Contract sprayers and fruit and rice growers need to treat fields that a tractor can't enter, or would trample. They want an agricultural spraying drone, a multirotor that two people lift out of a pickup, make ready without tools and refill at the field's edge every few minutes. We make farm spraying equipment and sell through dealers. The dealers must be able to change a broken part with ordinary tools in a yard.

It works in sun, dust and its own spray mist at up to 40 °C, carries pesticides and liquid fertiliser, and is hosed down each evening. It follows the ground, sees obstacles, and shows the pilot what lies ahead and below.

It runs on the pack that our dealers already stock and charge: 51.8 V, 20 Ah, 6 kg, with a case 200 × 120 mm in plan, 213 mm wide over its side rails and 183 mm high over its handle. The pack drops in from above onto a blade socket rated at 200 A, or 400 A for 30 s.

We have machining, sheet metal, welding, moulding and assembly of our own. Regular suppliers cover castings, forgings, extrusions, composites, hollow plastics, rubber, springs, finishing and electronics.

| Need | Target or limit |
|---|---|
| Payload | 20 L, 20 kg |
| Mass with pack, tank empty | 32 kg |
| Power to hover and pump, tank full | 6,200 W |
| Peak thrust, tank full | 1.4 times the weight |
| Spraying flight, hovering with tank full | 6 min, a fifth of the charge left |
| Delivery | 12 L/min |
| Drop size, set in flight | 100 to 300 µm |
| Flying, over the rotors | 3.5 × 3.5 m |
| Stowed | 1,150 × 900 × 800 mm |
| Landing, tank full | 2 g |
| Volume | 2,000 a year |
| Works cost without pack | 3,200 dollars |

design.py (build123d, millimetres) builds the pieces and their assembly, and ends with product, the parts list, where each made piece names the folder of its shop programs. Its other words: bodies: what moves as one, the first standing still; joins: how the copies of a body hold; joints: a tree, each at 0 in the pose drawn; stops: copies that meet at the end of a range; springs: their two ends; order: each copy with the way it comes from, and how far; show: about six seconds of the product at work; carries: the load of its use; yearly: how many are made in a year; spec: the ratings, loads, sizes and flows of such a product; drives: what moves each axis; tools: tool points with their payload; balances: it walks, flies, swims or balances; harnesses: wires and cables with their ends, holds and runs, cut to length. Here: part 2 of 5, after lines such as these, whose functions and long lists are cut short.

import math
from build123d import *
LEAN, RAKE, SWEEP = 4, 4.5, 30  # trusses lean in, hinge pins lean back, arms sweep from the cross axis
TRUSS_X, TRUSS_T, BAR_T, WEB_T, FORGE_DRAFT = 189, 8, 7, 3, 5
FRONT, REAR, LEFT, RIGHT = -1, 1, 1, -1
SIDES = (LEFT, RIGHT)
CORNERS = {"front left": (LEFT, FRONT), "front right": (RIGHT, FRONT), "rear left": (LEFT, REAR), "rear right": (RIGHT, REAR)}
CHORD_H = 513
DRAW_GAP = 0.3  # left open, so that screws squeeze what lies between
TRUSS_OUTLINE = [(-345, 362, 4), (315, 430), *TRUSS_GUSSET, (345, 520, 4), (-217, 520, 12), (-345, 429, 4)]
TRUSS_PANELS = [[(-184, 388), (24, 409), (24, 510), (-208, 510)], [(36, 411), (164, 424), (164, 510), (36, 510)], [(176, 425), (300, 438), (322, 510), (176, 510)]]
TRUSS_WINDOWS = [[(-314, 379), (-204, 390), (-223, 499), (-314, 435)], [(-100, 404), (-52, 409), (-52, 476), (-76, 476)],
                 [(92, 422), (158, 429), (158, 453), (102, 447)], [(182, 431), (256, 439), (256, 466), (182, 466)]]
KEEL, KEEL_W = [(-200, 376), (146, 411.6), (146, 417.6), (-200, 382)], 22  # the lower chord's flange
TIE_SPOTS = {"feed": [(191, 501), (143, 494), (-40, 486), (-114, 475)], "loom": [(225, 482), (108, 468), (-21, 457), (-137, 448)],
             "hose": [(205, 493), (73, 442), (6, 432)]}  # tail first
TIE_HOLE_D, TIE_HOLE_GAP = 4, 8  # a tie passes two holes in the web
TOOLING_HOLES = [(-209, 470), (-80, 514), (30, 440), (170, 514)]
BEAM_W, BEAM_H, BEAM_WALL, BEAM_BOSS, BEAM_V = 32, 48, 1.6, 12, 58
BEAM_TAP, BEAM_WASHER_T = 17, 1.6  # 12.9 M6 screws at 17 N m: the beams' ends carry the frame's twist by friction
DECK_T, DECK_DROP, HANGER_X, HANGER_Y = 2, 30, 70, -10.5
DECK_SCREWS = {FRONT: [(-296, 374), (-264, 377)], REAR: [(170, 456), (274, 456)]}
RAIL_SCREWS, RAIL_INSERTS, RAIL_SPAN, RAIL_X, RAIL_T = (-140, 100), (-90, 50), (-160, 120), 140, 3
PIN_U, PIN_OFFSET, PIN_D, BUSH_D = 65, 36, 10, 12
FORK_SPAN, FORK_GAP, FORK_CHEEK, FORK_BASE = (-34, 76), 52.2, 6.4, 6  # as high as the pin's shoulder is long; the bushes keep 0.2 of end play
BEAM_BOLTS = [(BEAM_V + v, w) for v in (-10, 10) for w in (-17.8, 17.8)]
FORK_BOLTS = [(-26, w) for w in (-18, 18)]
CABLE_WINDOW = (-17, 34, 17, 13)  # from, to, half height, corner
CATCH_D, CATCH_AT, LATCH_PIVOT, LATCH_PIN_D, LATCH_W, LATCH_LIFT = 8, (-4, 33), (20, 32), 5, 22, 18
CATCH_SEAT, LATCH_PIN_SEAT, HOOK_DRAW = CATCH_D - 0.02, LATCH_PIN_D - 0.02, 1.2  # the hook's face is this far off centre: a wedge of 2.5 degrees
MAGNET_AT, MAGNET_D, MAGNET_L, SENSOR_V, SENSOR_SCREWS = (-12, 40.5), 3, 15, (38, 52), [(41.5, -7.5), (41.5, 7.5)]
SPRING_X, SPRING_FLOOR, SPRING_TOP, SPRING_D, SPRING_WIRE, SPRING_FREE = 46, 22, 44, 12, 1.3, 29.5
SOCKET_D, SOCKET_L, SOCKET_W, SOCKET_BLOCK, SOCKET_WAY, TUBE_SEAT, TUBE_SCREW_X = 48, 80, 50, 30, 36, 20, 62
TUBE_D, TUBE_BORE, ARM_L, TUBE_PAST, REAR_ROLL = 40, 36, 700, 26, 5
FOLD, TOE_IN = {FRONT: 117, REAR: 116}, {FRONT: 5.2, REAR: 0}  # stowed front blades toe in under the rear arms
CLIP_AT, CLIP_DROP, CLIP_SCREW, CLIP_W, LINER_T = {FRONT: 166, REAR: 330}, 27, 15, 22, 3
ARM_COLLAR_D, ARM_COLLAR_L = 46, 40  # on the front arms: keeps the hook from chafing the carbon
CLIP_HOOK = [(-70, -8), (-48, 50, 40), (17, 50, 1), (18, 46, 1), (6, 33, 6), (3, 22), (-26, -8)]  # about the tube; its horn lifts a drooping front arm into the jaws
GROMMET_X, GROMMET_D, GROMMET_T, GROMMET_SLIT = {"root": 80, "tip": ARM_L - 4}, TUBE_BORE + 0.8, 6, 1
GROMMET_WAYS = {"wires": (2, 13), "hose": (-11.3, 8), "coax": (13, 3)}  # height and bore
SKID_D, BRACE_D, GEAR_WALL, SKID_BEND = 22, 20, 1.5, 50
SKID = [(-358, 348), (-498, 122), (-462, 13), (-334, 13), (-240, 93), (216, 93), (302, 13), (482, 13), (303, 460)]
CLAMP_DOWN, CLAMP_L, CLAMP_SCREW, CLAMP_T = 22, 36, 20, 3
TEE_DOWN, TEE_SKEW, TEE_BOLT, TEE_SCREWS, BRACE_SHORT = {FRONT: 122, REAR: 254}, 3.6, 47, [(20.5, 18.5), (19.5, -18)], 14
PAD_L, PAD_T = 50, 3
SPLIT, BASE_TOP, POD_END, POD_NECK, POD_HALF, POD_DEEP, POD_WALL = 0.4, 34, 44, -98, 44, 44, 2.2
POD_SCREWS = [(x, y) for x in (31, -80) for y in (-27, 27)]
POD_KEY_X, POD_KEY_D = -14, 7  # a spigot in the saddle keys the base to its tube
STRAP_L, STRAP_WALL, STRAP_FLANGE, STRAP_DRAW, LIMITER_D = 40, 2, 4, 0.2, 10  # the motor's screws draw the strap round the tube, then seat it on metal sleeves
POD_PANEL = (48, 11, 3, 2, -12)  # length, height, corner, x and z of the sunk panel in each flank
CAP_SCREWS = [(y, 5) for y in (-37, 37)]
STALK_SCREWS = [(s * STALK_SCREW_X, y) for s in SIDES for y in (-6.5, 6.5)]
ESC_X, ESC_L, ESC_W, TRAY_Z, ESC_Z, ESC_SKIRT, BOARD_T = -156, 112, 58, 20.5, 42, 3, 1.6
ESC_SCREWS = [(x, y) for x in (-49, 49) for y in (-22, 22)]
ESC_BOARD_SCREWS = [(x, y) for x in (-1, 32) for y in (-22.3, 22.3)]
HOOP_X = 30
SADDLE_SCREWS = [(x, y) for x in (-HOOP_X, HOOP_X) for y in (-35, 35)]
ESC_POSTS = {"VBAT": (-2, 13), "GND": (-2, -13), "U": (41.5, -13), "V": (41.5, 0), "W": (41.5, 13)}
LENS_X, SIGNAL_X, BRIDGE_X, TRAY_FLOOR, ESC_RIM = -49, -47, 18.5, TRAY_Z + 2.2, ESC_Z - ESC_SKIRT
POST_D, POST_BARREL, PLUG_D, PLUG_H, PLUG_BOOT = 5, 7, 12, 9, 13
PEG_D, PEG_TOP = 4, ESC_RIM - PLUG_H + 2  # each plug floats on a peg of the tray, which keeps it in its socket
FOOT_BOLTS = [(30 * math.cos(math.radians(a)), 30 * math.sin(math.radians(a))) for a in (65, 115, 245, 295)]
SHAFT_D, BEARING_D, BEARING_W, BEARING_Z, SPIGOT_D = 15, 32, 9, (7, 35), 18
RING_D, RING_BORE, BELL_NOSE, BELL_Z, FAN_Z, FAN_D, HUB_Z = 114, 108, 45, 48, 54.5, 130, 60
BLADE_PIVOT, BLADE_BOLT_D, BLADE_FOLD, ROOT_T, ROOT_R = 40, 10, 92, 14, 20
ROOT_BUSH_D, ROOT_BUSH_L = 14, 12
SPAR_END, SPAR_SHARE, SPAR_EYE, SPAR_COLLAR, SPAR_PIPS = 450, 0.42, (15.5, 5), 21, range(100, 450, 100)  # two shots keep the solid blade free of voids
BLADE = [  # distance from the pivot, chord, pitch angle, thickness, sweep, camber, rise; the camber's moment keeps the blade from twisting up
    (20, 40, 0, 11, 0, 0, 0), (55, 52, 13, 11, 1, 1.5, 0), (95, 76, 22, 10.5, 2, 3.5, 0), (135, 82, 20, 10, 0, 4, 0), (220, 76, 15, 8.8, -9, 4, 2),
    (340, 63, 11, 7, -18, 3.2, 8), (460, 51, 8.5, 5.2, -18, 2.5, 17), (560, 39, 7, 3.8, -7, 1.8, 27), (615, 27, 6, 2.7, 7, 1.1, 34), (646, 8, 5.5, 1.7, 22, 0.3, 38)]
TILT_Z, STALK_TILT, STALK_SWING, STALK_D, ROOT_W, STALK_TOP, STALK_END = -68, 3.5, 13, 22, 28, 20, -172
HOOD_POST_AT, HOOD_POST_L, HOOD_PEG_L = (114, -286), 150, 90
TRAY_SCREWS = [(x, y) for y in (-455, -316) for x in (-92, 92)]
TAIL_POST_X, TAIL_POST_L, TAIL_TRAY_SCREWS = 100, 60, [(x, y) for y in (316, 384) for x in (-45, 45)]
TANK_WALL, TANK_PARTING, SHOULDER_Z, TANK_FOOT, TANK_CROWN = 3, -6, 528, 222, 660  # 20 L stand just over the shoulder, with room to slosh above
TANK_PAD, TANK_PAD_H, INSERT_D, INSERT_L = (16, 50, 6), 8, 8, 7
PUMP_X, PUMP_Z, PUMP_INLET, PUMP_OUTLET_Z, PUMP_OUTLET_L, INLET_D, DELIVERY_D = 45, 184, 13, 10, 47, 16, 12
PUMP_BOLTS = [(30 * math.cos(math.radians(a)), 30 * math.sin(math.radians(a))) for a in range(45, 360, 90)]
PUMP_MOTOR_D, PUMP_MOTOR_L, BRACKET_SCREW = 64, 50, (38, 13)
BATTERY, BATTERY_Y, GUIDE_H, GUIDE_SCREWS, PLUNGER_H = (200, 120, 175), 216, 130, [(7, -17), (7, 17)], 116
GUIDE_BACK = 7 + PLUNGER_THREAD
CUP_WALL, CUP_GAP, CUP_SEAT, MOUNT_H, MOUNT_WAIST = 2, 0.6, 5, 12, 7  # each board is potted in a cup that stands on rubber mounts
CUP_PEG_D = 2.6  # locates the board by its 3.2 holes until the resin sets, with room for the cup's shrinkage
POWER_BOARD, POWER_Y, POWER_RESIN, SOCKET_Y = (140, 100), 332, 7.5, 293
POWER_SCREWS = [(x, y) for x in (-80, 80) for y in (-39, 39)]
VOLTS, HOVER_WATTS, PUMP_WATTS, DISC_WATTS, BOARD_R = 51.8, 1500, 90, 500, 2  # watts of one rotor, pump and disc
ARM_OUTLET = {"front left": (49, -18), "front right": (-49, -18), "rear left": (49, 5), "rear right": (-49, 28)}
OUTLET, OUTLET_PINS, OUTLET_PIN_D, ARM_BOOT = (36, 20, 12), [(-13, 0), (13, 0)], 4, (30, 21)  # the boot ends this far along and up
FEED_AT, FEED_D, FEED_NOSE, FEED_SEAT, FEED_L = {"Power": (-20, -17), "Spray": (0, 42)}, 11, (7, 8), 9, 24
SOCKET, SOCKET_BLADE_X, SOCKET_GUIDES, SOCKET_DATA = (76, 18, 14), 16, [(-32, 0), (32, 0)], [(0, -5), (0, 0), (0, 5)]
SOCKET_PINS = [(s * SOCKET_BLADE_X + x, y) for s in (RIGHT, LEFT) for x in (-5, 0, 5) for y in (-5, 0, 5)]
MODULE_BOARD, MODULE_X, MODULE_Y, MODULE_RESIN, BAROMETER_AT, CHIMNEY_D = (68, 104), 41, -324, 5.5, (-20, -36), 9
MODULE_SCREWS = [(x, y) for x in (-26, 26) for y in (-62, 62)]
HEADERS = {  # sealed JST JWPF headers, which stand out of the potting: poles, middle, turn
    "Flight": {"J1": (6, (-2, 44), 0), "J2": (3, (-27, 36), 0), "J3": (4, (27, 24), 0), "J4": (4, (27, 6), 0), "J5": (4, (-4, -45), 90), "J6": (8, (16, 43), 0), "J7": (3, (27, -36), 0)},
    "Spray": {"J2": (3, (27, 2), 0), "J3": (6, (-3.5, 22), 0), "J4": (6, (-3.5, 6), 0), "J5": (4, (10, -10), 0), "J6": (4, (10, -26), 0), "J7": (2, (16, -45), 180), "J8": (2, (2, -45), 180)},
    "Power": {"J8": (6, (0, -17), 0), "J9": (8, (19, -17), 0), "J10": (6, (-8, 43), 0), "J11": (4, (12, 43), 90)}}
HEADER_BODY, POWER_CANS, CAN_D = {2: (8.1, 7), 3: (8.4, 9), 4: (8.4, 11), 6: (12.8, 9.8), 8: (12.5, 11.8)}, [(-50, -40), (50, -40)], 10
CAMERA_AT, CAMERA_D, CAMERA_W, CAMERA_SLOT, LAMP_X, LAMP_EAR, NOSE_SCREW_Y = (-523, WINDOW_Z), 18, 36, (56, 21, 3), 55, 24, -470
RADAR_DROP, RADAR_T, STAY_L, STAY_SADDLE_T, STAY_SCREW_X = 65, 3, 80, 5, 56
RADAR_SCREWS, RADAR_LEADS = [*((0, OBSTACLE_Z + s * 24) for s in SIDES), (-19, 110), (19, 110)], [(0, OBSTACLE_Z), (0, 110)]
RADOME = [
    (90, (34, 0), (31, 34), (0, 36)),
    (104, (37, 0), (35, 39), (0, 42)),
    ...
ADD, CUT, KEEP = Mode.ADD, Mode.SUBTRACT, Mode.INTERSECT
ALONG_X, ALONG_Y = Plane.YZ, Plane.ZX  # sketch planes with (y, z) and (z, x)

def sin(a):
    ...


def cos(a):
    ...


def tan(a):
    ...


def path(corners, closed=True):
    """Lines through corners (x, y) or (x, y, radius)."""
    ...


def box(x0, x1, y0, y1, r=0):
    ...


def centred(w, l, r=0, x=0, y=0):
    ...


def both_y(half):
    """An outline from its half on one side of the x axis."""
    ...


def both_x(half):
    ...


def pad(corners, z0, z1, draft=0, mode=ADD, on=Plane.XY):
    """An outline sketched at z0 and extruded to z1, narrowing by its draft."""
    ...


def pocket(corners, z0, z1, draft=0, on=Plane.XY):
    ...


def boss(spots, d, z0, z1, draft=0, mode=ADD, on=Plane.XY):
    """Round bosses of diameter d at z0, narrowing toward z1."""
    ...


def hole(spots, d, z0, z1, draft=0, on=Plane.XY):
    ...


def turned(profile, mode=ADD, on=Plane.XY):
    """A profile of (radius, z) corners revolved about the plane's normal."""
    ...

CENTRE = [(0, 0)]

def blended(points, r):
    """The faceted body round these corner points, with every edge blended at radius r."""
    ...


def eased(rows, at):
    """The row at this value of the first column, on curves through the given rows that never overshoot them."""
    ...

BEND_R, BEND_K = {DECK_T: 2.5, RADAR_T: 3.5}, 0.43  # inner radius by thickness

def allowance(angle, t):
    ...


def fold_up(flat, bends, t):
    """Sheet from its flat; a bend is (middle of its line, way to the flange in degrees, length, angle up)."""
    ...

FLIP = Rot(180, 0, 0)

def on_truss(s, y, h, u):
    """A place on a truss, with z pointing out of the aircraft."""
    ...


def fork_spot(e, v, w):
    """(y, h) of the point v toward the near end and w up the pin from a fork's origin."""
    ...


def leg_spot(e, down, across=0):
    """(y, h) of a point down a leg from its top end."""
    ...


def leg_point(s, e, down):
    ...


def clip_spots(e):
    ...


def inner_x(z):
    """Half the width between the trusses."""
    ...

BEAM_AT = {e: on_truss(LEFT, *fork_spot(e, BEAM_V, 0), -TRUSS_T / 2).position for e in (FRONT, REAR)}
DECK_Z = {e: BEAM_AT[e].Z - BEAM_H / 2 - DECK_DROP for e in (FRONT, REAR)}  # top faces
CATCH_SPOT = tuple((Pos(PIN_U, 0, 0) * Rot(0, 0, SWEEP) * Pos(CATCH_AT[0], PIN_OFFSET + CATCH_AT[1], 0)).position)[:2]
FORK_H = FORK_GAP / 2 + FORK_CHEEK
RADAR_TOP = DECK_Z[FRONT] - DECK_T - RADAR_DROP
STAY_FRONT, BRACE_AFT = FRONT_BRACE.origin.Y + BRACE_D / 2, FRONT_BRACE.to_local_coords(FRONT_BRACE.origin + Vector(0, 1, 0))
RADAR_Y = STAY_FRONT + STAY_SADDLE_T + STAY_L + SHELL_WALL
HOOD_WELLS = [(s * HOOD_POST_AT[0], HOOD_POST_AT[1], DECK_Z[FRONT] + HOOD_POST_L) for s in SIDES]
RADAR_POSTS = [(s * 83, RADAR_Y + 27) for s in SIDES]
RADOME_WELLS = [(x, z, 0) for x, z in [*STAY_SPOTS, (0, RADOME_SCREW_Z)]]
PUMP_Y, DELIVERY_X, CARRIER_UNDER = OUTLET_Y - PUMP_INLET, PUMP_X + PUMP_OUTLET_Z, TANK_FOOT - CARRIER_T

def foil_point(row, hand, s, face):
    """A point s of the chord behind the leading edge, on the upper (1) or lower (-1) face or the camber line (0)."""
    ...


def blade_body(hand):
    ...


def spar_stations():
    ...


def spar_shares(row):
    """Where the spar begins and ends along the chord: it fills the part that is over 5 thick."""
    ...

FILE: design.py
def spar_room(hand):
    """The spar, with its collar and pips run out past the blade's faces; they centre it in the second mould."""
    sections = []
    for row in spar_stations():
        nose, tail = spar_shares(row)
        outline = both_y([(nose, 0.7), (0.2, 1), (tail, 0.5)])
        sections.append(Wire.make_polygon([foil_point(row, hand, s, 0) + (0, 0, high * SPAR_SHARE * row[3] / 2) for s, high in outline]))
    r, thick = SPAR_EYE
    with BuildPart() as room:
        for way in (1, -1):
            pad(both_y([(-r, r, r - 1), (BLADE[0][0] + 0.5, r + 3.5, 0.5)]), 0, way * thick / 2, 2)
            boss(CENTRE, SPAR_COLLAR, 0, way * ROOT_T, 1)
        add(Solid.make_loft(sections))
        for x in SPAR_PIPS:
            for way in (1, -1):
                boss(CENTRE, 4, 0, way * 8, 3, on=Plane(foil_point(eased(BLADE, x), hand, 0.25, 0)))
    return room.part


def spar(hand, bore=ROOT_BUSH_D):
    with BuildPart() as part:
        add(spar_room(hand))
        add(blade_body(hand), mode=KEEP)
        hole(CENTRE, bore, -ROOT_T, ROOT_T)
    return part.part


def blade(hand):
    with BuildPart() as part:
        add(blade_body(hand))
        add(spar_room(hand), mode=CUT)
    return part.part


def make_spar_ccw():
    return spar(1)


def make_spar_cw():
    return spar(-1)


def make_blade_ccw():
    return blade(1)


def make_blade_cw():
    return blade(-1)


# ---------------------------------------------------------------- landing gear
def make_skid():
    line = path([SKID[0], *((*p, SKID_BEND) for p in SKID[1:-1]), SKID[-1]], closed=False)
    with BuildPart() as skid:
        with BuildSketch(Plane(line @ 0, z_dir=line % 0)):
            Circle(SKID_D / 2)
            Circle(SKID_D / 2 - GEAR_WALL, mode=CUT)
        sweep(path=line)
        hole([leg_spot(e, CLAMP_DOWN) for e in (FRONT, REAR)], 5.5, -SKID_D, SKID_D)
    return skid.part


def brace_half(e):
    return leg_point(LEFT, e, TEE_DOWN[e]).X


def brace(e):
    end = round(brace_half(e) - BRACE_SHORT)
    with BuildPart() as tube:
        boss(CENTRE, BRACE_D, -end, end, on=ALONG_X)
        hole(CENTRE, BRACE_D - 2 * GEAR_WALL, -end, end, on=ALONG_X)
        hole([(s * (brace_half(e) - TEE_BOLT), 0) for s in SIDES], 4.5, -BRACE_D, BRACE_D)
        if e == FRONT:
            hole(pair(STAY_SCREW_X, 0), 4.5, -BRACE_D, BRACE_D, on=Plane((0, 0, 0), (1, 0, 0), BRACE_AFT))
    return tube.part


def make_front_brace():
    return brace(FRONT)


def make_rear_brace():
    return brace(REAR)


TEE_AXES = [Plane((0, 0, 0), (0, 0, -1), way) for way in ((sin(TEE_SKEW), cos(TEE_SKEW), 0), (1, 0, 0))]


def tee_body():
    leg, across = TEE_AXES
    with BuildPart() as tee:
        turned([(0, -29), (14, -28.5), (14, 28.5), (0, 29)], on=leg)
        turned([(0, 0), (13, 0), (13, 58), (0, 58.5)], on=across)
        pad([(0, -26), (22, -26, 5), (38, -8), (38, 8), (22, 27, 5), (0, 27)], 0, 4, 2)
        boss([(TEE_BOLT, 0)], 11, 0, 14, 2)
        pocket(centred(200, 200), SPLIT, -20)
        hole(CENTRE, SKID_D + 0.06, -40, 40, on=leg)
        hole(CENTRE, BRACE_D, 0, 70, on=across)
        hole([(TEE_BOLT, 0)], 4.7, 15, 0, 1)
    return tee.part


def make_tee_half():
    with BuildPart() as tee:
        add(tee_body())
        hole(TEE_SCREWS, 4, 4, 0, 1)
    return tee.part


def make_tee_mate():
    with BuildPart() as tee:
        add(tee_body().mirror(Plane.XY))
        boss(TEE_SCREWS, 7.6, -3, -9.5, 1)
        hole(TEE_SCREWS, 2.85, -9.5, 0, 0.5)
    return tee.part


def make_foot_pad():
    with BuildPart() as foot:
        boss(CENTRE, SKID_D + 2 * PAD_T, -PAD_L / 2, PAD_L / 2)
        chamfer(foot.edges().filter_by(GeomType.CIRCLE), 1.5)
        hole(CENTRE, SKID_D, -PAD_L, PAD_L)
        pocket([(0, 0), (20, 14), (0, 30), (-20, 14)], -PAD_L, PAD_L)
    return foot.part


CLAMP_SECTION = both_x([(SKID_D / 2, SKID_D, SKID_D / 2), (SKID_D / 2, DRAW_GAP, 1), (27, DRAW_GAP, 0.5), (27, CLAMP_T, 0.5), (14, CLAMP_T, 1), (14, SKID_D + CLAMP_T, 9)])


def make_leg_clamp():
    with BuildPart() as clamp:
        pad(CLAMP_SECTION, -CLAMP_L / 2, CLAMP_L / 2, on=ALONG_X)
        hole([(0, y) for y in (-CLAMP_SCREW, 0, CLAMP_SCREW)], 5.5, -1, 30)
    return clamp.part


# ---------------------------------------------------------------- frame
def fork_outline(e, v0, v1, w, r):
    return [(*fork_spot(e, v, u), r) for v, u, _ in box(v0, v1, -w, w)]


def truss_holes():
    """Spots by finished diameter: 6.6 and 5.5 are clear, 5 and 4 are tapped."""
    ends = (FRONT, REAR)
    return {6.6: [fork_spot(e, *p) for e in ends for p in BEAM_BOLTS], 5.5: [(BATTERY_Y, CHORD_H)],
            5: [fork_spot(e, *p) for e in ends for p in FORK_BOLTS] + [leg_spot(e, CLAMP_DOWN, a) for e in ends for a in (-CLAMP_SCREW, 0, CLAMP_SCREW)],
            4: [p for e in ends for p in DECK_SCREWS[e] + clip_spots(e)] + [(y, CHORD_H) for y in RAIL_SCREWS]}


TRUSS_PADS = [fork_outline(e, FORK_SPAN[0] - 2, FORK_SPAN[1] + 1, FORK_H + 1, 9) for e in (FRONT, REAR)] + [
    [(*leg_spot(e, down, across), 7) for down, across, _ in box(-24 if e == FRONT else -4, CLAMP_DOWN + CLAMP_L / 2 + 1, -29, 29)] for e in (FRONT, REAR)] + [
    [(*fork_spot(e, v, w), 7) for v, w, _ in centred(2 * CLIP_SCREW + 18, 30, 0, -CLIP_AT[e], -e * CLIP_DROP)] for e in (FRONT, REAR)]
TIE_HOLES = [(y, h + s * TIE_HOLE_GAP / 2) for spots in TIE_SPOTS.values() for y, h in spots for s in SIDES]
TRUSS_BOSSES = DECK_SCREWS[FRONT] + DECK_SCREWS[REAR] + [(y, CHORD_H) for y in (*RAIL_SCREWS, BATTERY_Y)]


def truss_forging(stock=0.0):
    face = TRUSS_T / 2 + stock
    with BuildPart() as forging:
        pad(TRUSS_OUTLINE, 0, BAR_T / 2, FORGE_DRAFT)
        for outlines, floor in ((TRUSS_PANELS, WEB_T / 2), (TRUSS_WINDOWS, 0)):
            for outline in outlines:
                pocket([(*p, 8) for p in outline], BAR_T / 2, floor, FORGE_DRAFT)
        pad([(*p, 2) for p in KEEL], 0, KEEL_W / 2, FORGE_DRAFT)
        for outline in TRUSS_PADS:
            pad(outline, 0, face, FORGE_DRAFT)
        boss(TRUSS_BOSSES, 18, 0, face, FORGE_DRAFT)
        for e in (FRONT, REAR):
            pocket(fork_outline(e, *CABLE_WINDOW), TRUSS_T, 0, FORGE_DRAFT)
        mirror(about=Plane.XY)
    return forging.part


def make_side_truss():
    with BuildPart() as truss:
        add(truss_forging())
        for d, spots in truss_holes().items():
            hole(spots, d, -TRUSS_T, TRUSS_T)
        hole(TOOLING_HOLES, 5.5, -TRUSS_T, TRUSS_T)
        hole(TIE_HOLES, TIE_HOLE_D, -TRUSS_T, TRUSS_T)
    return truss.part


BEAM_SECTION = centred(BEAM_W, BEAM_H, 2)
BEAM_VOID = both_y(both_x([(BEAM_W / 2 - BEAM_WALL, BEAM_H / 2 - BEAM_BOSS, 1), (BEAM_W / 2 - BEAM_BOSS, BEAM_H / 2 - BEAM_BOSS, 8), (BEAM_W / 2 - BEAM_BOSS, BEAM_H / 2 - BEAM_WALL, 1)]))
RADIO_SCREWS = [(x, HANGER_Y) for x in (-42, 42)]


def beam_taps(e):
    """(mouth, way in, thread, depth) in the beam's own frame."""
    middle = Vector(0, BEAM_AT[e].Y, BEAM_AT[e].Z)
    faces = [Plane(on_truss(s, *fork_spot(e, *p), -TRUSS_T / 2)) for s in SIDES for p in BEAM_BOLTS]
    taps = [(f.origin - middle, -f.z_dir, 6, BEAM_TAP) for f in faces]
    taps += [(Vector(s * HANGER_X, HANGER_Y, -BEAM_H / 2), Vector(0, 0, 1), 4, BEAM_BOSS + 2) for s in SIDES]
    if e == REAR:
        taps += [(Vector(x, HANGER_Y, BEAM_H / 2), Vector(0, 0, -1), 4, BEAM_BOSS + 2) for x in (-TAIL_POST_X, TAIL_POST_X, *(p[0] for p in RADIO_SCREWS))]
    return taps


def beam(e):
    half = BEAM_AT[e].X
    with BuildPart() as part:
        pad(BEAM_SECTION, -half - 5, half + 5, on=ALONG_X)
        pocket(BEAM_VOID, -half - 5, half + 5, on=ALONG_X)
        pad(both_x([(half + 30 * tan(LEAN), -30), (half - 30 * tan(LEAN), 30)]), -20, 20, mode=KEEP, on=Plane.XZ)
        for at, way, d, depth in beam_taps(e):
            hole(CENTRE, d, 0, depth, on=Plane(at, z_dir=way))
    return part.part


def make_front_beam():
    return beam(FRONT)


def make_rear_beam():
    return beam(REAR)


FORK_CHEEK_OUTLINE = [(0, FORK_SPAN[0]), (9, FORK_SPAN[0]), (PIN_U + 12, -10, 11), (PIN_U + 12, 8, 11), (28, 66, 10), (9, FORK_SPAN[1]), (0, FORK_SPAN[1])]
FORK_WINDOW = [(14, -20, 6.5), (58, 4, 6.5), (14, 52, 6.5)]
FORK_END, FORK_LAND = PIN_U + 13, PIN_U - 10


def fork_section(stock=0.0):
    """The extruded channel; it carries stock on both faces of each cheek round the pin."""
    outer, inner = FORK_H, FORK_GAP / 2
    end = [(FORK_END, outer + stock, 0.5), (FORK_END, inner - stock, 0.5)]
    if stock:
        end = [(FORK_LAND, outer), (FORK_LAND + 1, outer + stock), *end, (FORK_LAND + 1, inner - stock), (FORK_LAND, inner)]
    return both_y([(0, outer, 0.5), *end, (FORK_BASE, inner, 2)])


def make_hinge_fork():
    v0, v1, w, r = CABLE_WINDOW
    with BuildPart() as fork:
        pad(fork_section(), -FORK_SPAN[1], -FORK_SPAN[0], on=Plane.XZ)
        pad(FORK_CHEEK_OUTLINE, -FORK_H, FORK_H, mode=KEEP)
        pocket(FORK_WINDOW, -FORK_H, FORK_H)
        hole([(PIN_U, 0)], PIN_D, -FORK_H, FORK_H)
        hole([CATCH_SPOT], CATCH_SEAT, -FORK_H, FORK_H)
        pocket(box(v0, v1, -w, w, r), 0, FORK_BASE, on=ALONG_X)
        hole(BEAM_BOLTS, 6.6, 0, FORK_BASE, on=ALONG_X)
        hole(FORK_BOLTS, 5.5, 0, FORK_BASE, on=ALONG_X)
        hole(SENSOR_SCREWS, 3, 0, FORK_BASE, on=ALONG_X)
    return fork.part


def socket_forging(stock=0.0):
    knuckle, ear = -PIN_OFFSET - 12.5, LATCH_PIVOT[1] + 9
    block = [(-12.5, knuckle, 12), (11, knuckle, 12), (SOCKET_BLOCK, -22, 5), (SOCKET_BLOCK, ear, 8), (-3, ear, 4), (-3, -19, 3), (-12.5, -27, 6)]
    with BuildPart() as forging:
        for way in (1, -1):
            pad(block, 0, way * (SOCKET_W / 2 + stock), 3)
        turned([(0, 10), (SOCKET_D / 2, 10), (SOCKET_D / 2, SOCKET_L + stock), (0, SOCKET_L + 2.5 * stock)], on=ALONG_X)
    return forging.part


SOCKET_ROOT_EDGE, LATCH_FLOOR = -18.6, 25

def make_arm_socket():
    with BuildPart() as socket:
        add(socket_forging())
        pocket(box(-20, 0, SOCKET_ROOT_EDGE, 60), -30, 30)  # stop face
        turned([(0, 0), (SOCKET_WAY / 2 + 0.4, 0), (SOCKET_WAY / 2, 0.4), (SOCKET_WAY / 2, TUBE_SEAT), (TUBE_D / 2 + 0.1, TUBE_SEAT),
                (TUBE_D / 2 + 0.1, SOCKET_L - 1), (TUBE_D / 2 + 1.1, SOCKET_L), (0, SOCKET_L)], CUT, ALONG_X)  # 40 mm tube with a 0.1 bond line
        pocket(box(-1, SOCKET_BLOCK + 1, LATCH_FLOOR, 60), -LATCH_W / 2 - 0.25, LATCH_W / 2 + 0.25)
        hole([(0, -PIN_OFFSET)], BUSH_D, -30, 30)
        hole([LATCH_PIVOT], LATCH_PIN_SEAT, -30, 30)
        hole([(0, SPRING_X)], SPRING_D + 0.5, SPRING_FLOOR, 30, on=ALONG_Y)
        hole([(TUBE_SCREW_X, 0)], 4, -30, 30)
    return socket.part


HOOK_CENTRE = (LATCH_PIVOT[0], LATCH_PIVOT[1] - HOOK_DRAW)
HOOK_R, HOOK_TIP, HOOK_ROOF, HOOK_CORNER = math.dist(HOOK_CENTRE, CATCH_AT) + CATCH_D / 2, 29.5, 39.5, 3.5


def hook_throat():
    """Stops of the milled throat: along the roof, round the corner, and down the wedge past the tip."""
    rise = math.degrees(math.asin((HOOK_ROOF - HOOK_CORNER - HOOK_CENTRE[1]) / (HOOK_R - HOOK_CORNER)))
    top, tip = ((HOOK_CENTRE[0] - HOOK_R * cos(a), HOOK_CENTRE[1] + HOOK_R * sin(a)) for a in (rise, -8))
    return (-1, HOOK_ROOF), (top[0] + HOOK_CORNER * cos(rise), HOOK_ROOF), top, tip


LEVER_SECTION = [  # from the hook's tip: throat, heel that rests on the socket when the arm is folded, tail, back, and the nose that rides over the catch pin
    (-7.4, HOOK_TIP), (-7.4, HOOK_ROOF, 4), (4, HOOK_ROOF, 3.5), (4, LATCH_FLOOR + 1.3, 1), (9, LATCH_FLOOR + 1.3, 1), (13, 27, 4), (25, 27, 4), (34, SPRING_TOP - 2, 4),
    (68, SPRING_TOP - 2, 1.5), (68, SPRING_TOP + 2.5, 1.5), (29, SPRING_TOP + 2.5, 4), (23, 39, 3.5), (14, 39, 3.5), (9, 45, 3), (-16, 45, 4), (-16, 38, 3), (-9.8, HOOK_TIP, 0.8)]


def make_latch_lever():
    """The spring wedges the hook behind the catch pin and draws the arm onto its stop; it outweighs what the wedge gives back at full torque."""
    start, roof, top, tip = (Vector(*p) for p in hook_throat())
    corner = Edge.make_tangent_arc(roof, roof - start, top)
    throat = Wire([Edge.make_line(start, roof), corner, Edge.make_tangent_arc(top, corner % 1, tip), Edge.make_line(tip, start)])
    with BuildPart() as lever:
        pad(LEVER_SECTION, -LATCH_W / 2, LATCH_W / 2)
        extrude(Face(throat), LATCH_W, both=True, mode=CUT)
        hole([LATCH_PIVOT], LATCH_PIN_D + 0.05, -LATCH_W, LATCH_W)
        hole([MAGNET_AT], MAGNET_D + 0.1, -LATCH_W, LATCH_W)
        hole([(0, SPRING_X)], SPRING_D + 0.5, SPRING_TOP - 3, SPRING_TOP, on=ALONG_Y)
    return lever.part


def make_latch_spring():
    return ring(SPRING_D - 2 * SPRING_WIRE, SPRING_D, SPRING_TOP - SPRING_FLOOR)


def clip_reach(e):
    short = 90 + SWEEP - FOLD[e]
    return PIN_U + PIN_OFFSET / cos(short) + CLIP_AT[e] * tan(short)


def collar_station(e):
    short = 90 + SWEEP - FOLD[e]
    return CLIP_AT[e] / cos(short) + PIN_OFFSET * tan(short)


def arm_clip(e):
    """x runs out from the truss and z along the folded tube; the foot lies toward -y."""
    reach, seat = clip_reach(e), (ARM_COLLAR_D if e == FRONT else TUBE_D) + 2 * LINER_T
    with BuildPart() as clip:
        pad(box(0, 4, -CLIP_DROP - 12, -CLIP_DROP + 14, 1), 0, CLIP_SCREW + 7, 0.5)
        pad([(2, -18), (40, -15), (reach - 20, 8), (reach - 20, 11.2), (40, -12), (2, -15)], 0, 7, 1)
        pad([(2, -32), (40, -29), (reach - 17, -16), (reach - 17, -13), (40, -26), (2, -29)], 0, 7, 1)
        boss([(reach, 0)], seat + 8, 0, CLIP_W / 2, 1)
        boss([(reach - 8, 3)], seat + 16, 0, 1.5, 1)  # rib round the back of the jaws
        pad([(2, -30), (40, -27), (reach - 17, -14), (reach - 20, 10), (40, -13), (2, -16)], 0, 1.2)
        if e == FRONT:
            pocket([(reach + 9, 20), (reach + 4, 34), (reach + 40, 34), (reach + 40, 20)], CLIP_W / 2, 0, 1)
            hook = [(reach + c[0], *c[1:]) for c in CLIP_HOOK]
            (x0, y0), (x1, y1, r), (x2, y2, _) = hook[:3]
            pad(hook, 0, 1.5, 1)
            pad([(x0 - 1, y0 - 3), (x1 - 0.8, y1 + 1, r), (x2 + 3, y2 + 1, 1), (x2 + 3, y2 - 2.5, 1), (x1 + 1.7, y1 - 2.5, r - 3.5), (x0 + 2.7, y0 - 3)], 0, CLIP_W / 2 - 2, 1)
        hole([(reach, 0)], seat, 0, CLIP_W / 2, -0.6)
        pocket(both_y([(reach + 40, seat / 2 + 5), (reach, seat / 2 - 2.5)]), CLIP_W / 2, 0, 1)
        hole([(-CLIP_DROP, CLIP_SCREW)], 4.5, -1, 5, on=ALONG_X)
        mirror(about=Plane.XY)
    return clip.part


def clip_liner(bore):
    with BuildPart() as liner:
        boss(CENTRE, bore + 2 * LINER_T, -CLIP_W / 2, CLIP_W / 2)
        hole(CENTRE, bore, -CLIP_W, CLIP_W)
        pocket(both_y([(32, bore / 2 + 30), (0, bore / 2 - 11)]), -CLIP_W, CLIP_W)
    return liner.part


def make_clip_liner():
    return clip_liner(TUBE_D)


def make_hook_liner():
    return clip_liner(ARM_COLLAR_D)


def make_arm_collar():
    r, bore, end = ARM_COLLAR_D / 2, TUBE_D / 2 + 0.05, ARM_COLLAR_L / 2
    return lathed(both_y([(r, 0), (r - 0.2, end - 1), (r - 1, end), (bore + 0.6, end), (bore + 0.2, end - 1), (bore, 0)]))


def make_cable_grommet():
    """Slit to each way: it is clipped round the drawn-in loom outside the tube, and pushed home along it."""
    with BuildPart() as grommet:
        boss(CENTRE, GROMMET_D, -GROMMET_T / 2, GROMMET_T / 2)
        for (height, bore), s in zip(GROMMET_WAYS.values(), (1, -1, -1)):
            hole([(0, height)], bore, -GROMMET_T, GROMMET_T)
            pocket(centred(GROMMET_D / 2, GROMMET_SLIT, 0, s * GROMMET_D / 4, height), -GROMMET_T, GROMMET_T)
    return grommet.part


def make_front_arm_clip():
    return arm_clip(FRONT)


def make_rear_arm_clip():
    return arm_clip(REAR)


def bend_line(outside, angle, t=DECK_T):
    """Where a bend's line lies in the flat, for a flange whose outer face meets the sheet's underside at this distance."""
    return outside - (BEND_R[t] + t) * tan(angle / 2) + allowance(angle, t) / 2


def flange_run(height, angle, t=DECK_T):
    """How far past the bend's line a point at this height up the flange lies in the flat."""
    return height - (BEND_R[t] + t) * tan(angle / 2) + allowance(angle, t) / 2


def pair(x, y):
    return [(s * x, y) for s in SIDES]


def shifted(spots, x=0, y=0):
    return [(p[0] + x, p[1] + y) for p in spots]


MODULE_SPOTS = [p for s in SIDES for p in shifted(MODULE_SCREWS, s * MODULE_X, MODULE_Y)]
NOSE_UNIT_SPOTS = [p for x in (11, LAMP_X - LAMP_EAR, LAMP_X + LAMP_EAR) for p in pair(x, NOSE_SCREW_Y)]
GUIDE_SPOTS = [(s * (BATTERY[0] / 2 + x), BATTERY_Y + y) for s in SIDES for x, y in GUIDE_SCREWS]
POWER_SPOTS = shifted(POWER_SCREWS, 0, POWER_Y)
HANGERS = {e: pair(HANGER_X, BEAM_AT[e].Y + HANGER_Y) for e in (FRONT, REAR)}
CLINCH_HOLE = {3: 4.2, 4: 5.4}


def deck_sheet(e):
    """Outline, windows, holes and bends of a deck in the flat."""
    under, angle = DECK_Z[e] - DECK_T, 90 + LEAN
    line = bend_line(inner_x(under), angle)
    screws = [(line + flange_run((on_truss(LEFT, y, h, -TRUSS_T / 2).position.Z - under) / cos(LEAN), angle), y) for y, h in DECK_SCREWS[e]]
    edge, y0, y1 = screws[1][0] + 8, screws[0][1] - 10, screws[1][1] + 10
    flange = [(line - 8, y0), (edge, y0, 4), (edge, y1, 4), (line - 8, y1)]
    clear = [p for x, y in screws for p in pair(x, y)] + HANGERS[e]
    if e == FRONT:
        half = [(80, -482, 5), (104, -462, 5), (104, -345, 10), *flange]
        windows = [centred(96, 44, 6, 0, -426), *(centred(44, 56, 6, s * MODULE_X, MODULE_Y - 20) for s in SIDES)]
        holes = {4.5: clear + TRAY_SCREWS[:2] + [w[:2] for w in HOOD_WELLS], CLINCH_HOLE[3]: MODULE_SPOTS + NOSE_UNIT_SPOTS,
                 CLINCH_HOLE[4]: TRAY_SCREWS[2:] + RADAR_POSTS}
    else:
        half = [*flange, (120, 312, 8), (96, 416, 8)]
        windows = [centred(70, 76, 8, s * 44, BATTERY_Y + 2) for s in SIDES] + [centred(130, 44, 8, 0, 350)]
        holes = {4.5: clear + GUIDE_SPOTS, CLINCH_HOLE[3]: POWER_SPOTS, CLINCH_HOLE[4]: TAIL_TRAY_SCREWS}
    return both_x(half), windows, holes, [((s * line, (y0 + y1) / 2), 90 - 90 * s, y1 - y0, angle) for s in SIDES]


def radar_sheet():
    """The flat's y is the height above the floor; the top flange is bent aft."""
    line = bend_line(RADAR_TOP, 90, RADAR_T)
    screw = line + flange_run(RADAR_POSTS[0][1] - RADAR_Y, 90, RADAR_T)
    half = [(35, RADOME[0][0], 3), (38, 196, 60), (98, 250, 10), (98, screw + 9, 4)]
    windows = [centred(16, 14, 5, *spot) for spot in RADAR_LEADS]
    holes = RADAR_SCREWS + [w[:2] for w in RADOME_WELLS] + [(x, screw) for x, _ in RADAR_POSTS]
    return both_x(half), windows, {4.5: holes}, [((0, line), 90, 2 * half[-1][0], 90)], RADAR_T


def pump_sheet():
    """Between a pump and its motor; the flat's y is up, and the flange is bent over the motor."""
    line = bend_line(CARRIER_UNDER - PUMP_Z, 90)
    screw, wide = line + flange_run(BRACKET_SCREW[1], 90), BRACKET_SCREW[0] + 7
    half = [(28, -28, 6), (28, 4, 8), (wide, 24, 4), (wide, screw + 7, 4)]
    return both_x(half), [], {4.5: PUMP_BOLTS + pair(BRACKET_SCREW[0], screw), SEAL_D + 0.3: CENTRE}, [((0, line), 90, 2 * wide, 90)]


def stalk_sheet():
    line = bend_line(ROOT_W / 2 + DECK_T, 90)
    bolt = line + flange_run(-TILT_Z - POD_DEEP, 90)
    half = both_x([(28, line + 4), (9, bolt + 9, 7)])
    return both_y(half), [], {4.5: STALK_SCREWS, 5.2: [(0, s * bolt) for s in SIDES]}, [((0, s * line), 90 * s, 56, 90) for s in SIDES]


def sheet_piece(outline, windows, holes, bends, t=DECK_T):
    cuts = [path(w) for w in windows] + [Wire.make_circle(d / 2, Plane((x, y, 0))) for d, spots in holes.items() for x, y in spots]
    with BuildPart() as piece:
        fold_up(Face(path(outline), cuts), bends, t)
    return piece.part


def make_front_deck():
    return sheet_piece(*deck_sheet(FRONT))


def make_rear_deck():
    return sheet_piece(*deck_sheet(REAR))


def make_radar_bracket():
    return sheet_piece(*radar_sheet())


def make_pump_bracket():
    return sheet_piece(*pump_sheet())


def make_stalk_bracket():
    return sheet_piece(*stalk_sheet())


RAIL_Z = SHOULDER_Z - TANK_PAD_H
RAIL_SECTION = [(inner_x(RAIL_Z), RAIL_Z, 0.5), (RAIL_X - 7.5, RAIL_Z, 0.5), (RAIL_X - 7.5, RAIL_Z - RAIL_T, 0.5), (inner_x(RAIL_Z - RAIL_T) - RAIL_T, RAIL_Z - RAIL_T, 1),
                (inner_x(RAIL_Z - 14) - RAIL_T, RAIL_Z - 14, 0.5), (inner_x(RAIL_Z - 14), RAIL_Z - 14, 0.5)]
RAIL_MIDDLE = sum(RAIL_SPAN) / 2


def rail_holes():
    """(mouth, way in, diameter); the rail is drawn about the middle of its length."""
    faces = [Plane(on_truss(LEFT, y - RAIL_MIDDLE, CHORD_H, -TRUSS_T / 2)) for y in RAIL_SCREWS]
    return [(f.origin, -f.z_dir, 4.5) for f in faces] + [(Vector(RAIL_X, y - RAIL_MIDDLE, RAIL_Z), Vector(0, 0, -1), 5.5) for y in RAIL_INSERTS]


def make_tank_rail():
    with BuildPart() as rail:
        pad(RAIL_SECTION, *(y - RAIL_MIDDLE for y in RAIL_SPAN), on=Plane.XZ)
        for at, way, d in rail_holes():
            hole(CENTRE, d, -1, RAIL_T + 1, on=Plane(at, z_dir=way))
    return rail.part


GUIDE_SECTION = both_y([(7, 10.5, 0.5), (0.5, 10.5, 0.5), (0.5, 13, 0.5), (3.4, 13, 0.5), (3.4, 20.6, 3), (10.6, 20.6, 3), (10.6, 6.5, 1.5),
                        (GUIDE_BACK, 6.5, 1)])
GUIDE_PORT, GUIDE_AT, GUIDE_STAY_D, GUIDE_STAY_BORE = 3.3, Vector(BATTERY[0] / 2, BATTERY_Y, DECK_Z[REAR]), 12, 6
GUIDE_TIE = Plane(on_truss(LEFT, BATTERY_Y, CHORD_H, -TRUSS_T / 2).position - GUIDE_AT, (0, 1, 0), (-cos(LEAN), 0, -sin(LEAN)))  # from the truss to the guide's back
GUIDE_STAY_L = (GUIDE_TIE.origin.X - GUIDE_BACK) / cos(LEAN)


def make_battery_guide():
    with BuildPart() as guide:
        pad(GUIDE_SECTION, 0, GUIDE_H)
        hole(GUIDE_SCREWS, GUIDE_PORT, 0, GUIDE_H)
        hole([(0, PLUNGER_H)], 8, 0, GUIDE_BACK, on=ALONG_X)  # M8 x 1 for the index plunger
        hole(CENTRE, 5, 0, GUIDE_STAY_L + GUIDE_BACK, on=GUIDE_TIE)
    return guide.part


def make_guide_stay():
    with BuildPart() as stay:
        add(ring(GUIDE_STAY_BORE, GUIDE_STAY_D, GUIDE_STAY_L + 2))
        split(bisect_by=Plane((0, 0, GUIDE_STAY_L), z_dir=(0, -sin(LEAN), cos(LEAN))), keep=Keep.BOTTOM)
    return stay.part


PEG_PROFILE = [(3.5, 0), (4, 0.5), (4, HOOD_PEG_L), (2, HOOD_PEG_L), (2, HOOD_PEG_L + 7), (1.4, HOOD_PEG_L + 8)]


def make_hood_peg():
    with BuildPart() as peg:
        turned([(0, 15), (1.65, 14), (1.65, 11), (2, 11), (2, 0), *PEG_PROFILE, (0, PEG_PROFILE[-1][1])])
    return peg.part


def corner_bosses(spots, d, z0, z1):
    """Screw bosses that stand 5 mm off a moulded case's walls, tied to them by ribs."""
    boss(spots, d, z0, z1, 0.7)
    for x, y in spots:
        pad(centred(6, 1.6, 0, x + math.copysign(2.8, x), y), z0, z1 - 1, 0.6)
        pad(centred(1.6, 6, 0, x, y + math.copysign(2.8, y)), z0, z1 - 1, 0.6)


def board_pegs(size):
    return [(s * (size[0] / 2 - 4), e * (size[1] / 2 - 4)) for s in SIDES for e in (FRONT, REAR)]


def cup_plan(size, more):
    return centred(size[0] + 2 * more, size[1] + 2 * more, BOARD_R + more)


def potting_cup(size, resin, screws):
    rim = CUP_SEAT + BOARD_T + resin + 1
    with BuildPart() as cup:
        pad(cup_plan(size, CUP_GAP + CUP_WALL + 0.2), 0, rim, 1)
        for x, y in screws:
            ear = (24, 13, 6, x - math.copysign(5.5, x), y) if abs(x) > size[0] / 2 else (13, 24, 6, x, y - math.copysign(5.5, y))
            pad(centred(*ear), 0, CUP_WALL, 1)
        pocket(cup_plan(size, CUP_GAP), CUP_WALL, rim, -1)
        boss(board_pegs(size), 5, CUP_WALL, CUP_SEAT, 1)
        boss(board_pegs(size), CUP_PEG_D, CUP_SEAT, CUP_SEAT + 3, 2)
        hole(screws, MOUNT_WAIST, 0, CUP_WALL)
    return cup.part


def potting(size, resin, *standing):
    """What is poured into a cup, round its board and the parts that stand on it."""
    with BuildPart() as poured:
        pad(cup_plan(size, CUP_GAP), CUP_WALL, CUP_SEAT + BOARD_T + resin, -1)
        pocket(cup_plan(size, 0), CUP_SEAT, CUP_SEAT + BOARD_T)
        hole(board_pegs(size), 5, CUP_WALL, CUP_SEAT, 1)
        hole(board_pegs(size), CUP_PEG_D, CUP_SEAT, CUP_SEAT + 3, 2)
        add([Pos(0, 0, CUP_SEAT) * part for part in standing], mode=CUT)
    return poured.solids().sort_by(SortBy.VOLUME)[-1]


SOCKET_AT = Pos(0, SOCKET_Y - POWER_Y, BOARD_T)
SOCKET_SCREWS = [SOCKET_AT * Pos(x, y, -BOARD_T) * FLIP for x, y in SOCKET_GUIDES]
OUTLET_AT = {corner: Pos(*ARM_OUTLET[corner], BOARD_T) * Rot(0, 0, 90 + 90 * s * e) for corner, (s, e) in CORNERS.items()}  # the rear looms leave inward, into their loops


def make_module_cup():
    return potting_cup(MODULE_BOARD, MODULE_RESIN, MODULE_SCREWS)


def make_power_cup():
    return potting_cup(POWER_BOARD, POWER_RESIN, POWER_SCREWS)


def headers(name):
    return [Pos(*at, BOARD_T) * Rot(0, 0, turn) * Solid.extrude(Face(path(centred(*HEADER_BODY[poles]))), (0, 0, 14)) for poles, at, turn in HEADERS[name].values()]


def make_flight_potting():
    return potting(MODULE_BOARD, MODULE_RESIN, Solid.make_cylinder(CHIMNEY_D / 2, 20, Plane(BAROMETER_AT)), *headers("Flight"))


def make_spray_potting():
    return potting(MODULE_BOARD, MODULE_RESIN, Pos(*FEED_AT["Spray"], BOARD_T) * make_feed_socket(), *headers("Spray"))


def make_power_potting():
    return potting(POWER_BOARD, POWER_RESIN, Pos(*FEED_AT["Power"], BOARD_T) * make_feed_socket(), SOCKET_AT * make_battery_socket(),
                   *(at * make_arm_outlet() for at in OUTLET_AT.values()), *(at * make_button_screw(3, 6) for at in SOCKET_SCREWS),
                   *(Solid.make_cylinder(CAN_D / 2, 20, Plane(at)) for at in POWER_CANS), *headers("Power"))


def bare_board(outline, holes):
    with BuildPart() as board:
        pad(outline, 0, BOARD_T)
        for d, spots in holes.items():
            hole(spots, d, 0, BOARD_T)
    return board.part


ESC_BOARD, ESC_NOTCH = (ESC_L - 6, ESC_W - 5.4), [v - 4.6 for v in ESC_SCREWS[-1]]
ESC_OUTLINE = both_y(both_x([(ESC_BOARD[0] / 2, ESC_NOTCH[1], 1), (*ESC_NOTCH, 4), (ESC_NOTCH[0], ESC_BOARD[1] / 2, 1)]))


def make_flight_board():
    return bare_board(cup_plan(MODULE_BOARD, 0), {3.2: board_pegs(MODULE_BOARD)})


def make_spray_board():
    return bare_board(cup_plan(MODULE_BOARD, 0), {3.2: board_pegs(MODULE_BOARD)})


def make_power_board():
    holes = {3.2: board_pegs(POWER_BOARD) + shifted(SOCKET_GUIDES, 0, SOCKET_Y - POWER_Y), 3: shifted(SOCKET_PINS, 0, SOCKET_Y - POWER_Y),
             OUTLET_PIN_D: [p for at in ARM_OUTLET.values() for p in shifted(OUTLET_PINS, *at)]}
    return bare_board(cup_plan(POWER_BOARD, 0), holes)


def make_esc_board():
    return bare_board(ESC_OUTLINE, {3.2: ESC_BOARD_SCREWS, POST_BARREL: list(ESC_POSTS.values())})


# ---------------------------------------------------------------- arm tip
def pod_plan(inset=0.0):
    r = 6 - inset
    return both_y([(POD_END - inset, POD_HALF - inset, 1), (-30 + inset / 4, POD_HALF - inset, r), (-50 + inset / 4, 35 - inset, 6), (POD_NECK + inset, 35 - inset, r)])


def make_motor_base():
    floor, saddle = SPLIT + 3, TUBE_D / 2 + 2.6
    with BuildPart() as base:
        pad(pod_plan(), SPLIT, BASE_TOP, 1)
        pocket(pod_plan(2.6), BASE_TOP, floor, 0.7)
        boss(CENTRE, 2 * saddle, POD_NECK + 2, TUBE_PAST + 3, on=ALONG_X)
        for s in SIDES:
            pad(box(-44, POD_END - 2, s * 19.5 - 1.3, s * 19.5 + 1.3), 2, BASE_TOP, 0.7)  # walls of the cable channel
            for x in (-28, 0):
                pad(box(x - 1.3, x + 1.3, *sorted((s * 19.5, s * (POD_HALF - 2)))), 2, BASE_TOP, 0.7)
            pad(centred(10, 5.6, 0, POD_END - 7, s * CAP_SCREWS[1][0]), 2, 8, 1)
        boss(FOOT_BOLTS, 16.4, SPLIT, BASE_TOP, 1)
        boss(POD_SCREWS[:2], 9.5, 2, 18, 1)
        boss(POD_SCREWS[2:], 8.2, 2, BASE_TOP, 0.7)
        for x, y in POD_SCREWS[2:]:
            pad(centred(4.6, 13, 0, x, y), 2, BASE_TOP - 2, 0.6)
        pocket(centred(300, 100), SPLIT, -30)
        hole(CENTRE, TUBE_D, POD_NECK - 1, POD_END + 1, on=ALONG_X)
        boss([(POD_KEY_X, 0)], POD_KEY_D - 0.1, TUBE_D / 2 + 1, TUBE_BORE / 2, 1)
        pocket(box(TUBE_PAST, POD_END + 5, -18.9, 18.9), BASE_TOP, 0, 0.7)  # the cables turn round here
        pocket(box(POD_NECK - 5, POD_NECK + 6, -22, 22), BASE_TOP, saddle + 0.2, 1)
        hole(FOOT_BOLTS, 11.6, SPLIT, BASE_TOP - 4, 1)
        hole(FOOT_BOLTS, LIMITER_D - 0.08, BASE_TOP - 4, BASE_TOP)
        hole(POD_SCREWS, 3.4, SPLIT, 22, 0.5)
        hole(POD_SCREWS[2:], 2.3, BASE_TOP, BASE_TOP - 9)
        hole(CAP_SCREWS, 2.3, POD_END, POD_END - 9, on=ALONG_X)
    return base.part


STRAP_R = TUBE_D / 2 + STRAP_WALL
STRAP_SECTION = both_x([(TUBE_D / 2, -TUBE_D / 2, TUBE_D / 2 - 1), (TUBE_D / 2, -STRAP_DRAW, 0.5), (33.5, -STRAP_DRAW, 0.5), (33.5, -STRAP_FLANGE, 0.5),
                        (STRAP_R - 0.4, -STRAP_FLANGE, 0.4), (STRAP_R - 0.4, -STRAP_R, STRAP_R - STRAP_FLANGE - 0.5)])


def make_motor_strap():
    with BuildPart() as strap:
        pad(STRAP_SECTION, -STRAP_L / 2, STRAP_L / 2, on=ALONG_X)
        hole(FOOT_BOLTS, 6.5, 0, -STRAP_FLANGE)
    return strap.part


POD_FLANKS = [Plane((0, s * (POD_HALF - 0.45), 0), (1, 0, 0), (0, s * cos(2.7), -sin(2.7))) for s in SIDES]


def pod_panel(flank):
    return centred(*POD_PANEL[:4], POD_PANEL[4] * round(flank.y_dir.Z))


def shell_body(wall=0.0):
    pod = [(60, 38, 10), (-28, 38, 10), (-47, 29, 10), (60, 36.5, -22), (-27, 36.5, -22), (-45, 27, -22), (60, 20, 6 - POD_DEEP), (-28, 20, 6 - POD_DEEP)]
    neck = [(-30, 29, 10), (-92, 29, 10), (-30, 28, -14), (-91, 28, -14), (-30, 16, -24), (-90, 16, -24)]
    with BuildPart() as body:
        add(blended(both_y(pod), 6 - wall))
        add(blended(both_y(neck), 6 - wall))
    return body.part


def make_base_shell():
    with BuildPart() as shell:
        for x in (-58, -STRAP_L / 2 - 1.6, STRAP_L / 2 + 1.6):  # cradles for the tube, two of which carry the stalk
            pad(box(x - 1.2, x + 1.2, -50, 50), -POD_DEEP, 0, 0.6)
        boss(POD_SCREWS, 13, 0, -POD_DEEP, -1)
        boss(STALK_SCREWS, 9, -POD_DEEP, -28, 1)
        add(shell_body(POD_WALL / 2), mode=KEEP)
        add(shell_body().cut(shell_body(POD_WALL)))
        pocket(centred(300, 200), -SPLIT, 30)
        pocket(box(POD_END, 100, -60, 60), 0, -60)
        hole(CENTRE, TUBE_D, POD_NECK - 5, POD_END, on=ALONG_X)
        hole(POD_SCREWS, 8.8, -4, -POD_DEEP - 1, -1)
        hole(POD_SCREWS, 4.6, -4, 0, 1)
        hole(STALK_SCREWS, 3.4, -POD_DEEP, -30, 0.5)
        for flank in POD_FLANKS:
            pocket(pod_panel(flank), 1, -0.6, 10, flank)
    return shell.part


def cap_dome(wall=0.0):
    corners = [(34, 22, 28), (34, 27, 22), (34, 27, -26), (34, 17, -38), (64, 18, 26), (72, 19, 14), (72, 19, -12), (64, 14, -30)]
    return blended(both_y(corners), 6 - wall)


CAP_NOTCH = box(-9.5, 9.5, -60, -24, 3)


def make_end_cap():
    flange = both_x([(POD_HALF - 0.5, BASE_TOP - 0.4, 3), (POD_HALF - 1, -24.5, 5), (22.5, -POD_DEEP, 5)])
    with BuildPart() as cap:
        add(cap_dome())
        pocket(box(0, POD_END, -60, 60), -60, 60)
        pad(flange, POD_END, POD_END + 2.4, 2, on=ALONG_X)
        add(cap_dome(POD_WALL), mode=CUT)
        pocket(CAP_NOTCH, POD_END - 1, 68, 1, on=ALONG_X)  # drain, and the way out for hose and atomizer lead
        hole(CAP_SCREWS, 3.2, POD_END, POD_END + 3, on=ALONG_X)
    return cap.part


LEAD_WAY = both_x([(21.5, BASE_TOP - 1), (19.5, BASE_TOP + 6, 1)])


def make_lead_cover():
    x0, x1 = POD_NECK - 1, -RING_D / 2 - 3
    with BuildPart() as cover:
        pad(box(x0, x1, -34, 34, 3), BASE_TOP, BASE_TOP + 2, 1)
        pad(both_x([(23, BASE_TOP + 1), (21, BASE_TOP + 8, 3)]), x0 + 0.5, x1 - 0.5, on=ALONG_X)
        pocket(LEAD_WAY, x0 - 1, x1 + 1, on=ALONG_X)
        hole(POD_SCREWS[2:], 3.2, BASE_TOP, BASE_TOP + 3)
    return cover.part


TRAY_MOUTH = box(ESC_L / 2 - 6, ESC_L / 2 + 4, -17.8, 17.8)

def make_esc_tray():
    """Open and drained: it only shelters the plugs under the potted controller."""
    with BuildPart() as tray:
        pad(centred(ESC_L + 0.6, ESC_W + 0.6, 4.3), TRAY_Z, ESC_RIM - DRAW_GAP, 1)
        for x in (-HOOP_X, HOOP_X):
            pad(centred(12, 2 * SADDLE_SCREWS[-1][1] + 11, 5, x), TRAY_Z, TRAY_Z + 3.5, 1)
            pad(centred(3, 28, 1, x), TRAY_Z, 15, 1)
        pocket(centred(ESC_L - 4, ESC_W - 4, 2), ESC_RIM, TRAY_FLOOR, 1)
        corner_bosses(ESC_SCREWS, 6.6, TRAY_Z + 1, ESC_RIM)
        pocket(TRAY_MOUTH, ESC_RIM, TRAY_FLOOR, 1)
        hole(CENTRE, TUBE_D, -ESC_L, ESC_L, on=ALONG_X)
        hole(ESC_SCREWS, 2.3, ESC_RIM, ESC_RIM - 10)
        hole(ESC_SCREWS, 3.2, TRAY_Z, TRAY_Z + 6.5, 1)
        boss([*ESC_POSTS.values(), (SIGNAL_X, 0)], PEG_D, TRAY_FLOOR, PEG_TOP, 1)
        pocket(centred(18, 18, 4, 16), TRAY_FLOOR, TRAY_Z, 1)
        hole([p for x in (-38, -20, -13) for p in both_y([(x, 4)])], 4.5, TRAY_FLOOR, TRAY_Z, 1)
        hole(SADDLE_SCREWS, 3.9, TRAY_Z, TRAY_Z + 4, 1)
    return tray.part


SADDLE_THROAT = both_x([(TUBE_D / 2, 0), (TUBE_D / 2 + 0.8, TRAY_Z + 0.5)])


def make_esc_saddle():
    top = TRAY_Z - 0.5
    with BuildPart() as saddle:
        for x in (-HOOP_X, HOOP_X):
            pad(centred(13, 60, 0, x), top, -30, 1)
        pad(both_x([(24, top + 1), (22.6, -22.8, 22.4)]), -50, 50, mode=KEEP, on=ALONG_X)
        for x in (-HOOP_X, HOOP_X):
            pad(centred(3.4, 26, 1, x), -18, -40, 1.5)  # fin that keeps a laid-down arm off the ground
        for s in SIDES:
            pad(box(-HOOP_X - 7, HOOP_X + 7, *sorted((s * 20, s * 40.5)), 3), top, top - 3, 1)
        boss(SADDLE_SCREWS, 8, top - 2, top - 11, 1)
        hole(CENTRE, TUBE_D, -50, 50, on=ALONG_X)
        pocket(SADDLE_THROAT, -50, 50, on=ALONG_X)
        hole(SADDLE_SCREWS, 2.8, top, top - 11, 0.5)
    return saddle.part


ESC_TOP, ESC_SINK, ESC_CANS_X, ESC_SEAT, LENS, LENS_H = 12, 8, -23.5, 7.5, (10, 30, 3), 1.4
ESC_SLOTS, ESC_WINDOW = range(5, 37, 5), centred(LENS[0] - 4, LENS[1] - 6, 2)
THERMAL_PAD, THERMAL_T = centred(28, 37, 2), 2.5  # squeezed to 2 on the transistors


def esc_room():
    """The inside of the case, which is filled with the board in it."""
    with BuildPart() as room:
        pad(centred(ESC_L - 3.8, ESC_W - 3.8, 2), -ESC_SKIRT, ESC_TOP - 2, 2.5)
        pocket(box(ESC_SLOTS[0] - 3, ESC_SLOTS[-1] + 3, -ESC_W, ESC_W), ESC_SINK - 2, ESC_TOP, -4)  # the roof comes down to the transistors
        for x, y in ESC_SCREWS:
            pocket(centred(20, 20, 4, x + math.copysign(5.8, x), y + math.copysign(5.8, y)), -ESC_SKIRT, ESC_TOP, -2.5)
        for x, y in ESC_BOARD_SCREWS:
            pocket(centred(6.4, 12, 2.9, x, y + math.copysign(3, y)), BOARD_T, ESC_TOP, -3)
    return room.part


def esc_casting():
    with BuildPart() as case:
        pad(centred(ESC_L, ESC_W, 4), -ESC_SKIRT, ESC_TOP, 1.5)
        fillet(case.edges().group_by(Axis.Z)[-1], 1.2)
        for x in ESC_SLOTS:  # cooling slots, sunk in the flat top
            pocket(centred(3, ESC_W - 7 - 16 * (abs(x - ESC_BOARD_SCREWS[-1][0]) < 4), 1.2, x), ESC_TOP, ESC_SINK, 4)
        for x, y in ESC_SCREWS:
            pocket(centred(20, 20, 3, x + math.copysign(6.8, x), y + math.copysign(6.8, y)), ESC_SEAT, ESC_TOP, -3)
        add(esc_room(), mode=CUT)
        pocket(ESC_WINDOW, ESC_TOP - 2, ESC_TOP, 3, Plane((LENS_X, 0, 0)))
        hole(ESC_SCREWS, 4.4, -ESC_SKIRT, ESC_SEAT, 2.5)
    return case.part


ESC_TAP = 5.2


def make_esc_case():
    with BuildPart() as case:
        add(esc_casting())
        for x, y in ESC_BOARD_SCREWS:
            turned([(0, 0), (1.5, 0), (1.5, ESC_TAP), (1.25, ESC_TAP), (1.25, ESC_TAP + 1), (0, ESC_TAP + 1.7)], CUT, Plane((x, y, BOARD_T)))
    return case.part


THERMAL_AT = Pos(BRIDGE_X, 0, ESC_SINK - 2 - THERMAL_T)


def make_esc_potting():
    with BuildPart() as poured:
        add(esc_room())
        pocket(ESC_OUTLINE, 0, BOARD_T)
        hole([*ESC_POSTS.values(), (SIGNAL_X, 0)], PLUG_D - 1, -ESC_SKIRT, 0)
        hole(ESC_POSTS.values(), POST_BARREL, 0, BARREL_TOP)
        add([THERMAL_AT * make_thermal_pad(), *(Pos(x, y) * FLIP * make_button_screw(3, 6) for x, y in ESC_BOARD_SCREWS)], mode=CUT)
    return poured.part


def make_esc_lens():
    with BuildPart() as lens:
        pad(centred(*LENS), 0, LENS_H, 8)
        pad(centred(LENS[0] - 4.5, LENS[1] - 6.5, 1.8), 0, -1.2, 3)
    return lens.part


def make_thermal_pad():
    with BuildPart() as sheet:
        pad(THERMAL_PAD, 0, THERMAL_T)
    return sheet.part


# ---------------------------------------------------------------- motor and hub
CARRIER_TOP, CARRIER_FLOOR, CARRIER_SEAT_TOP, CARRIER_BOSS, CAST_STOCK = BEARING_Z[1] + BEARING_W, 2.5, 30, 14, 0.5
LEAD_NOTCH = box(-62, -41, -13, 13, 2)
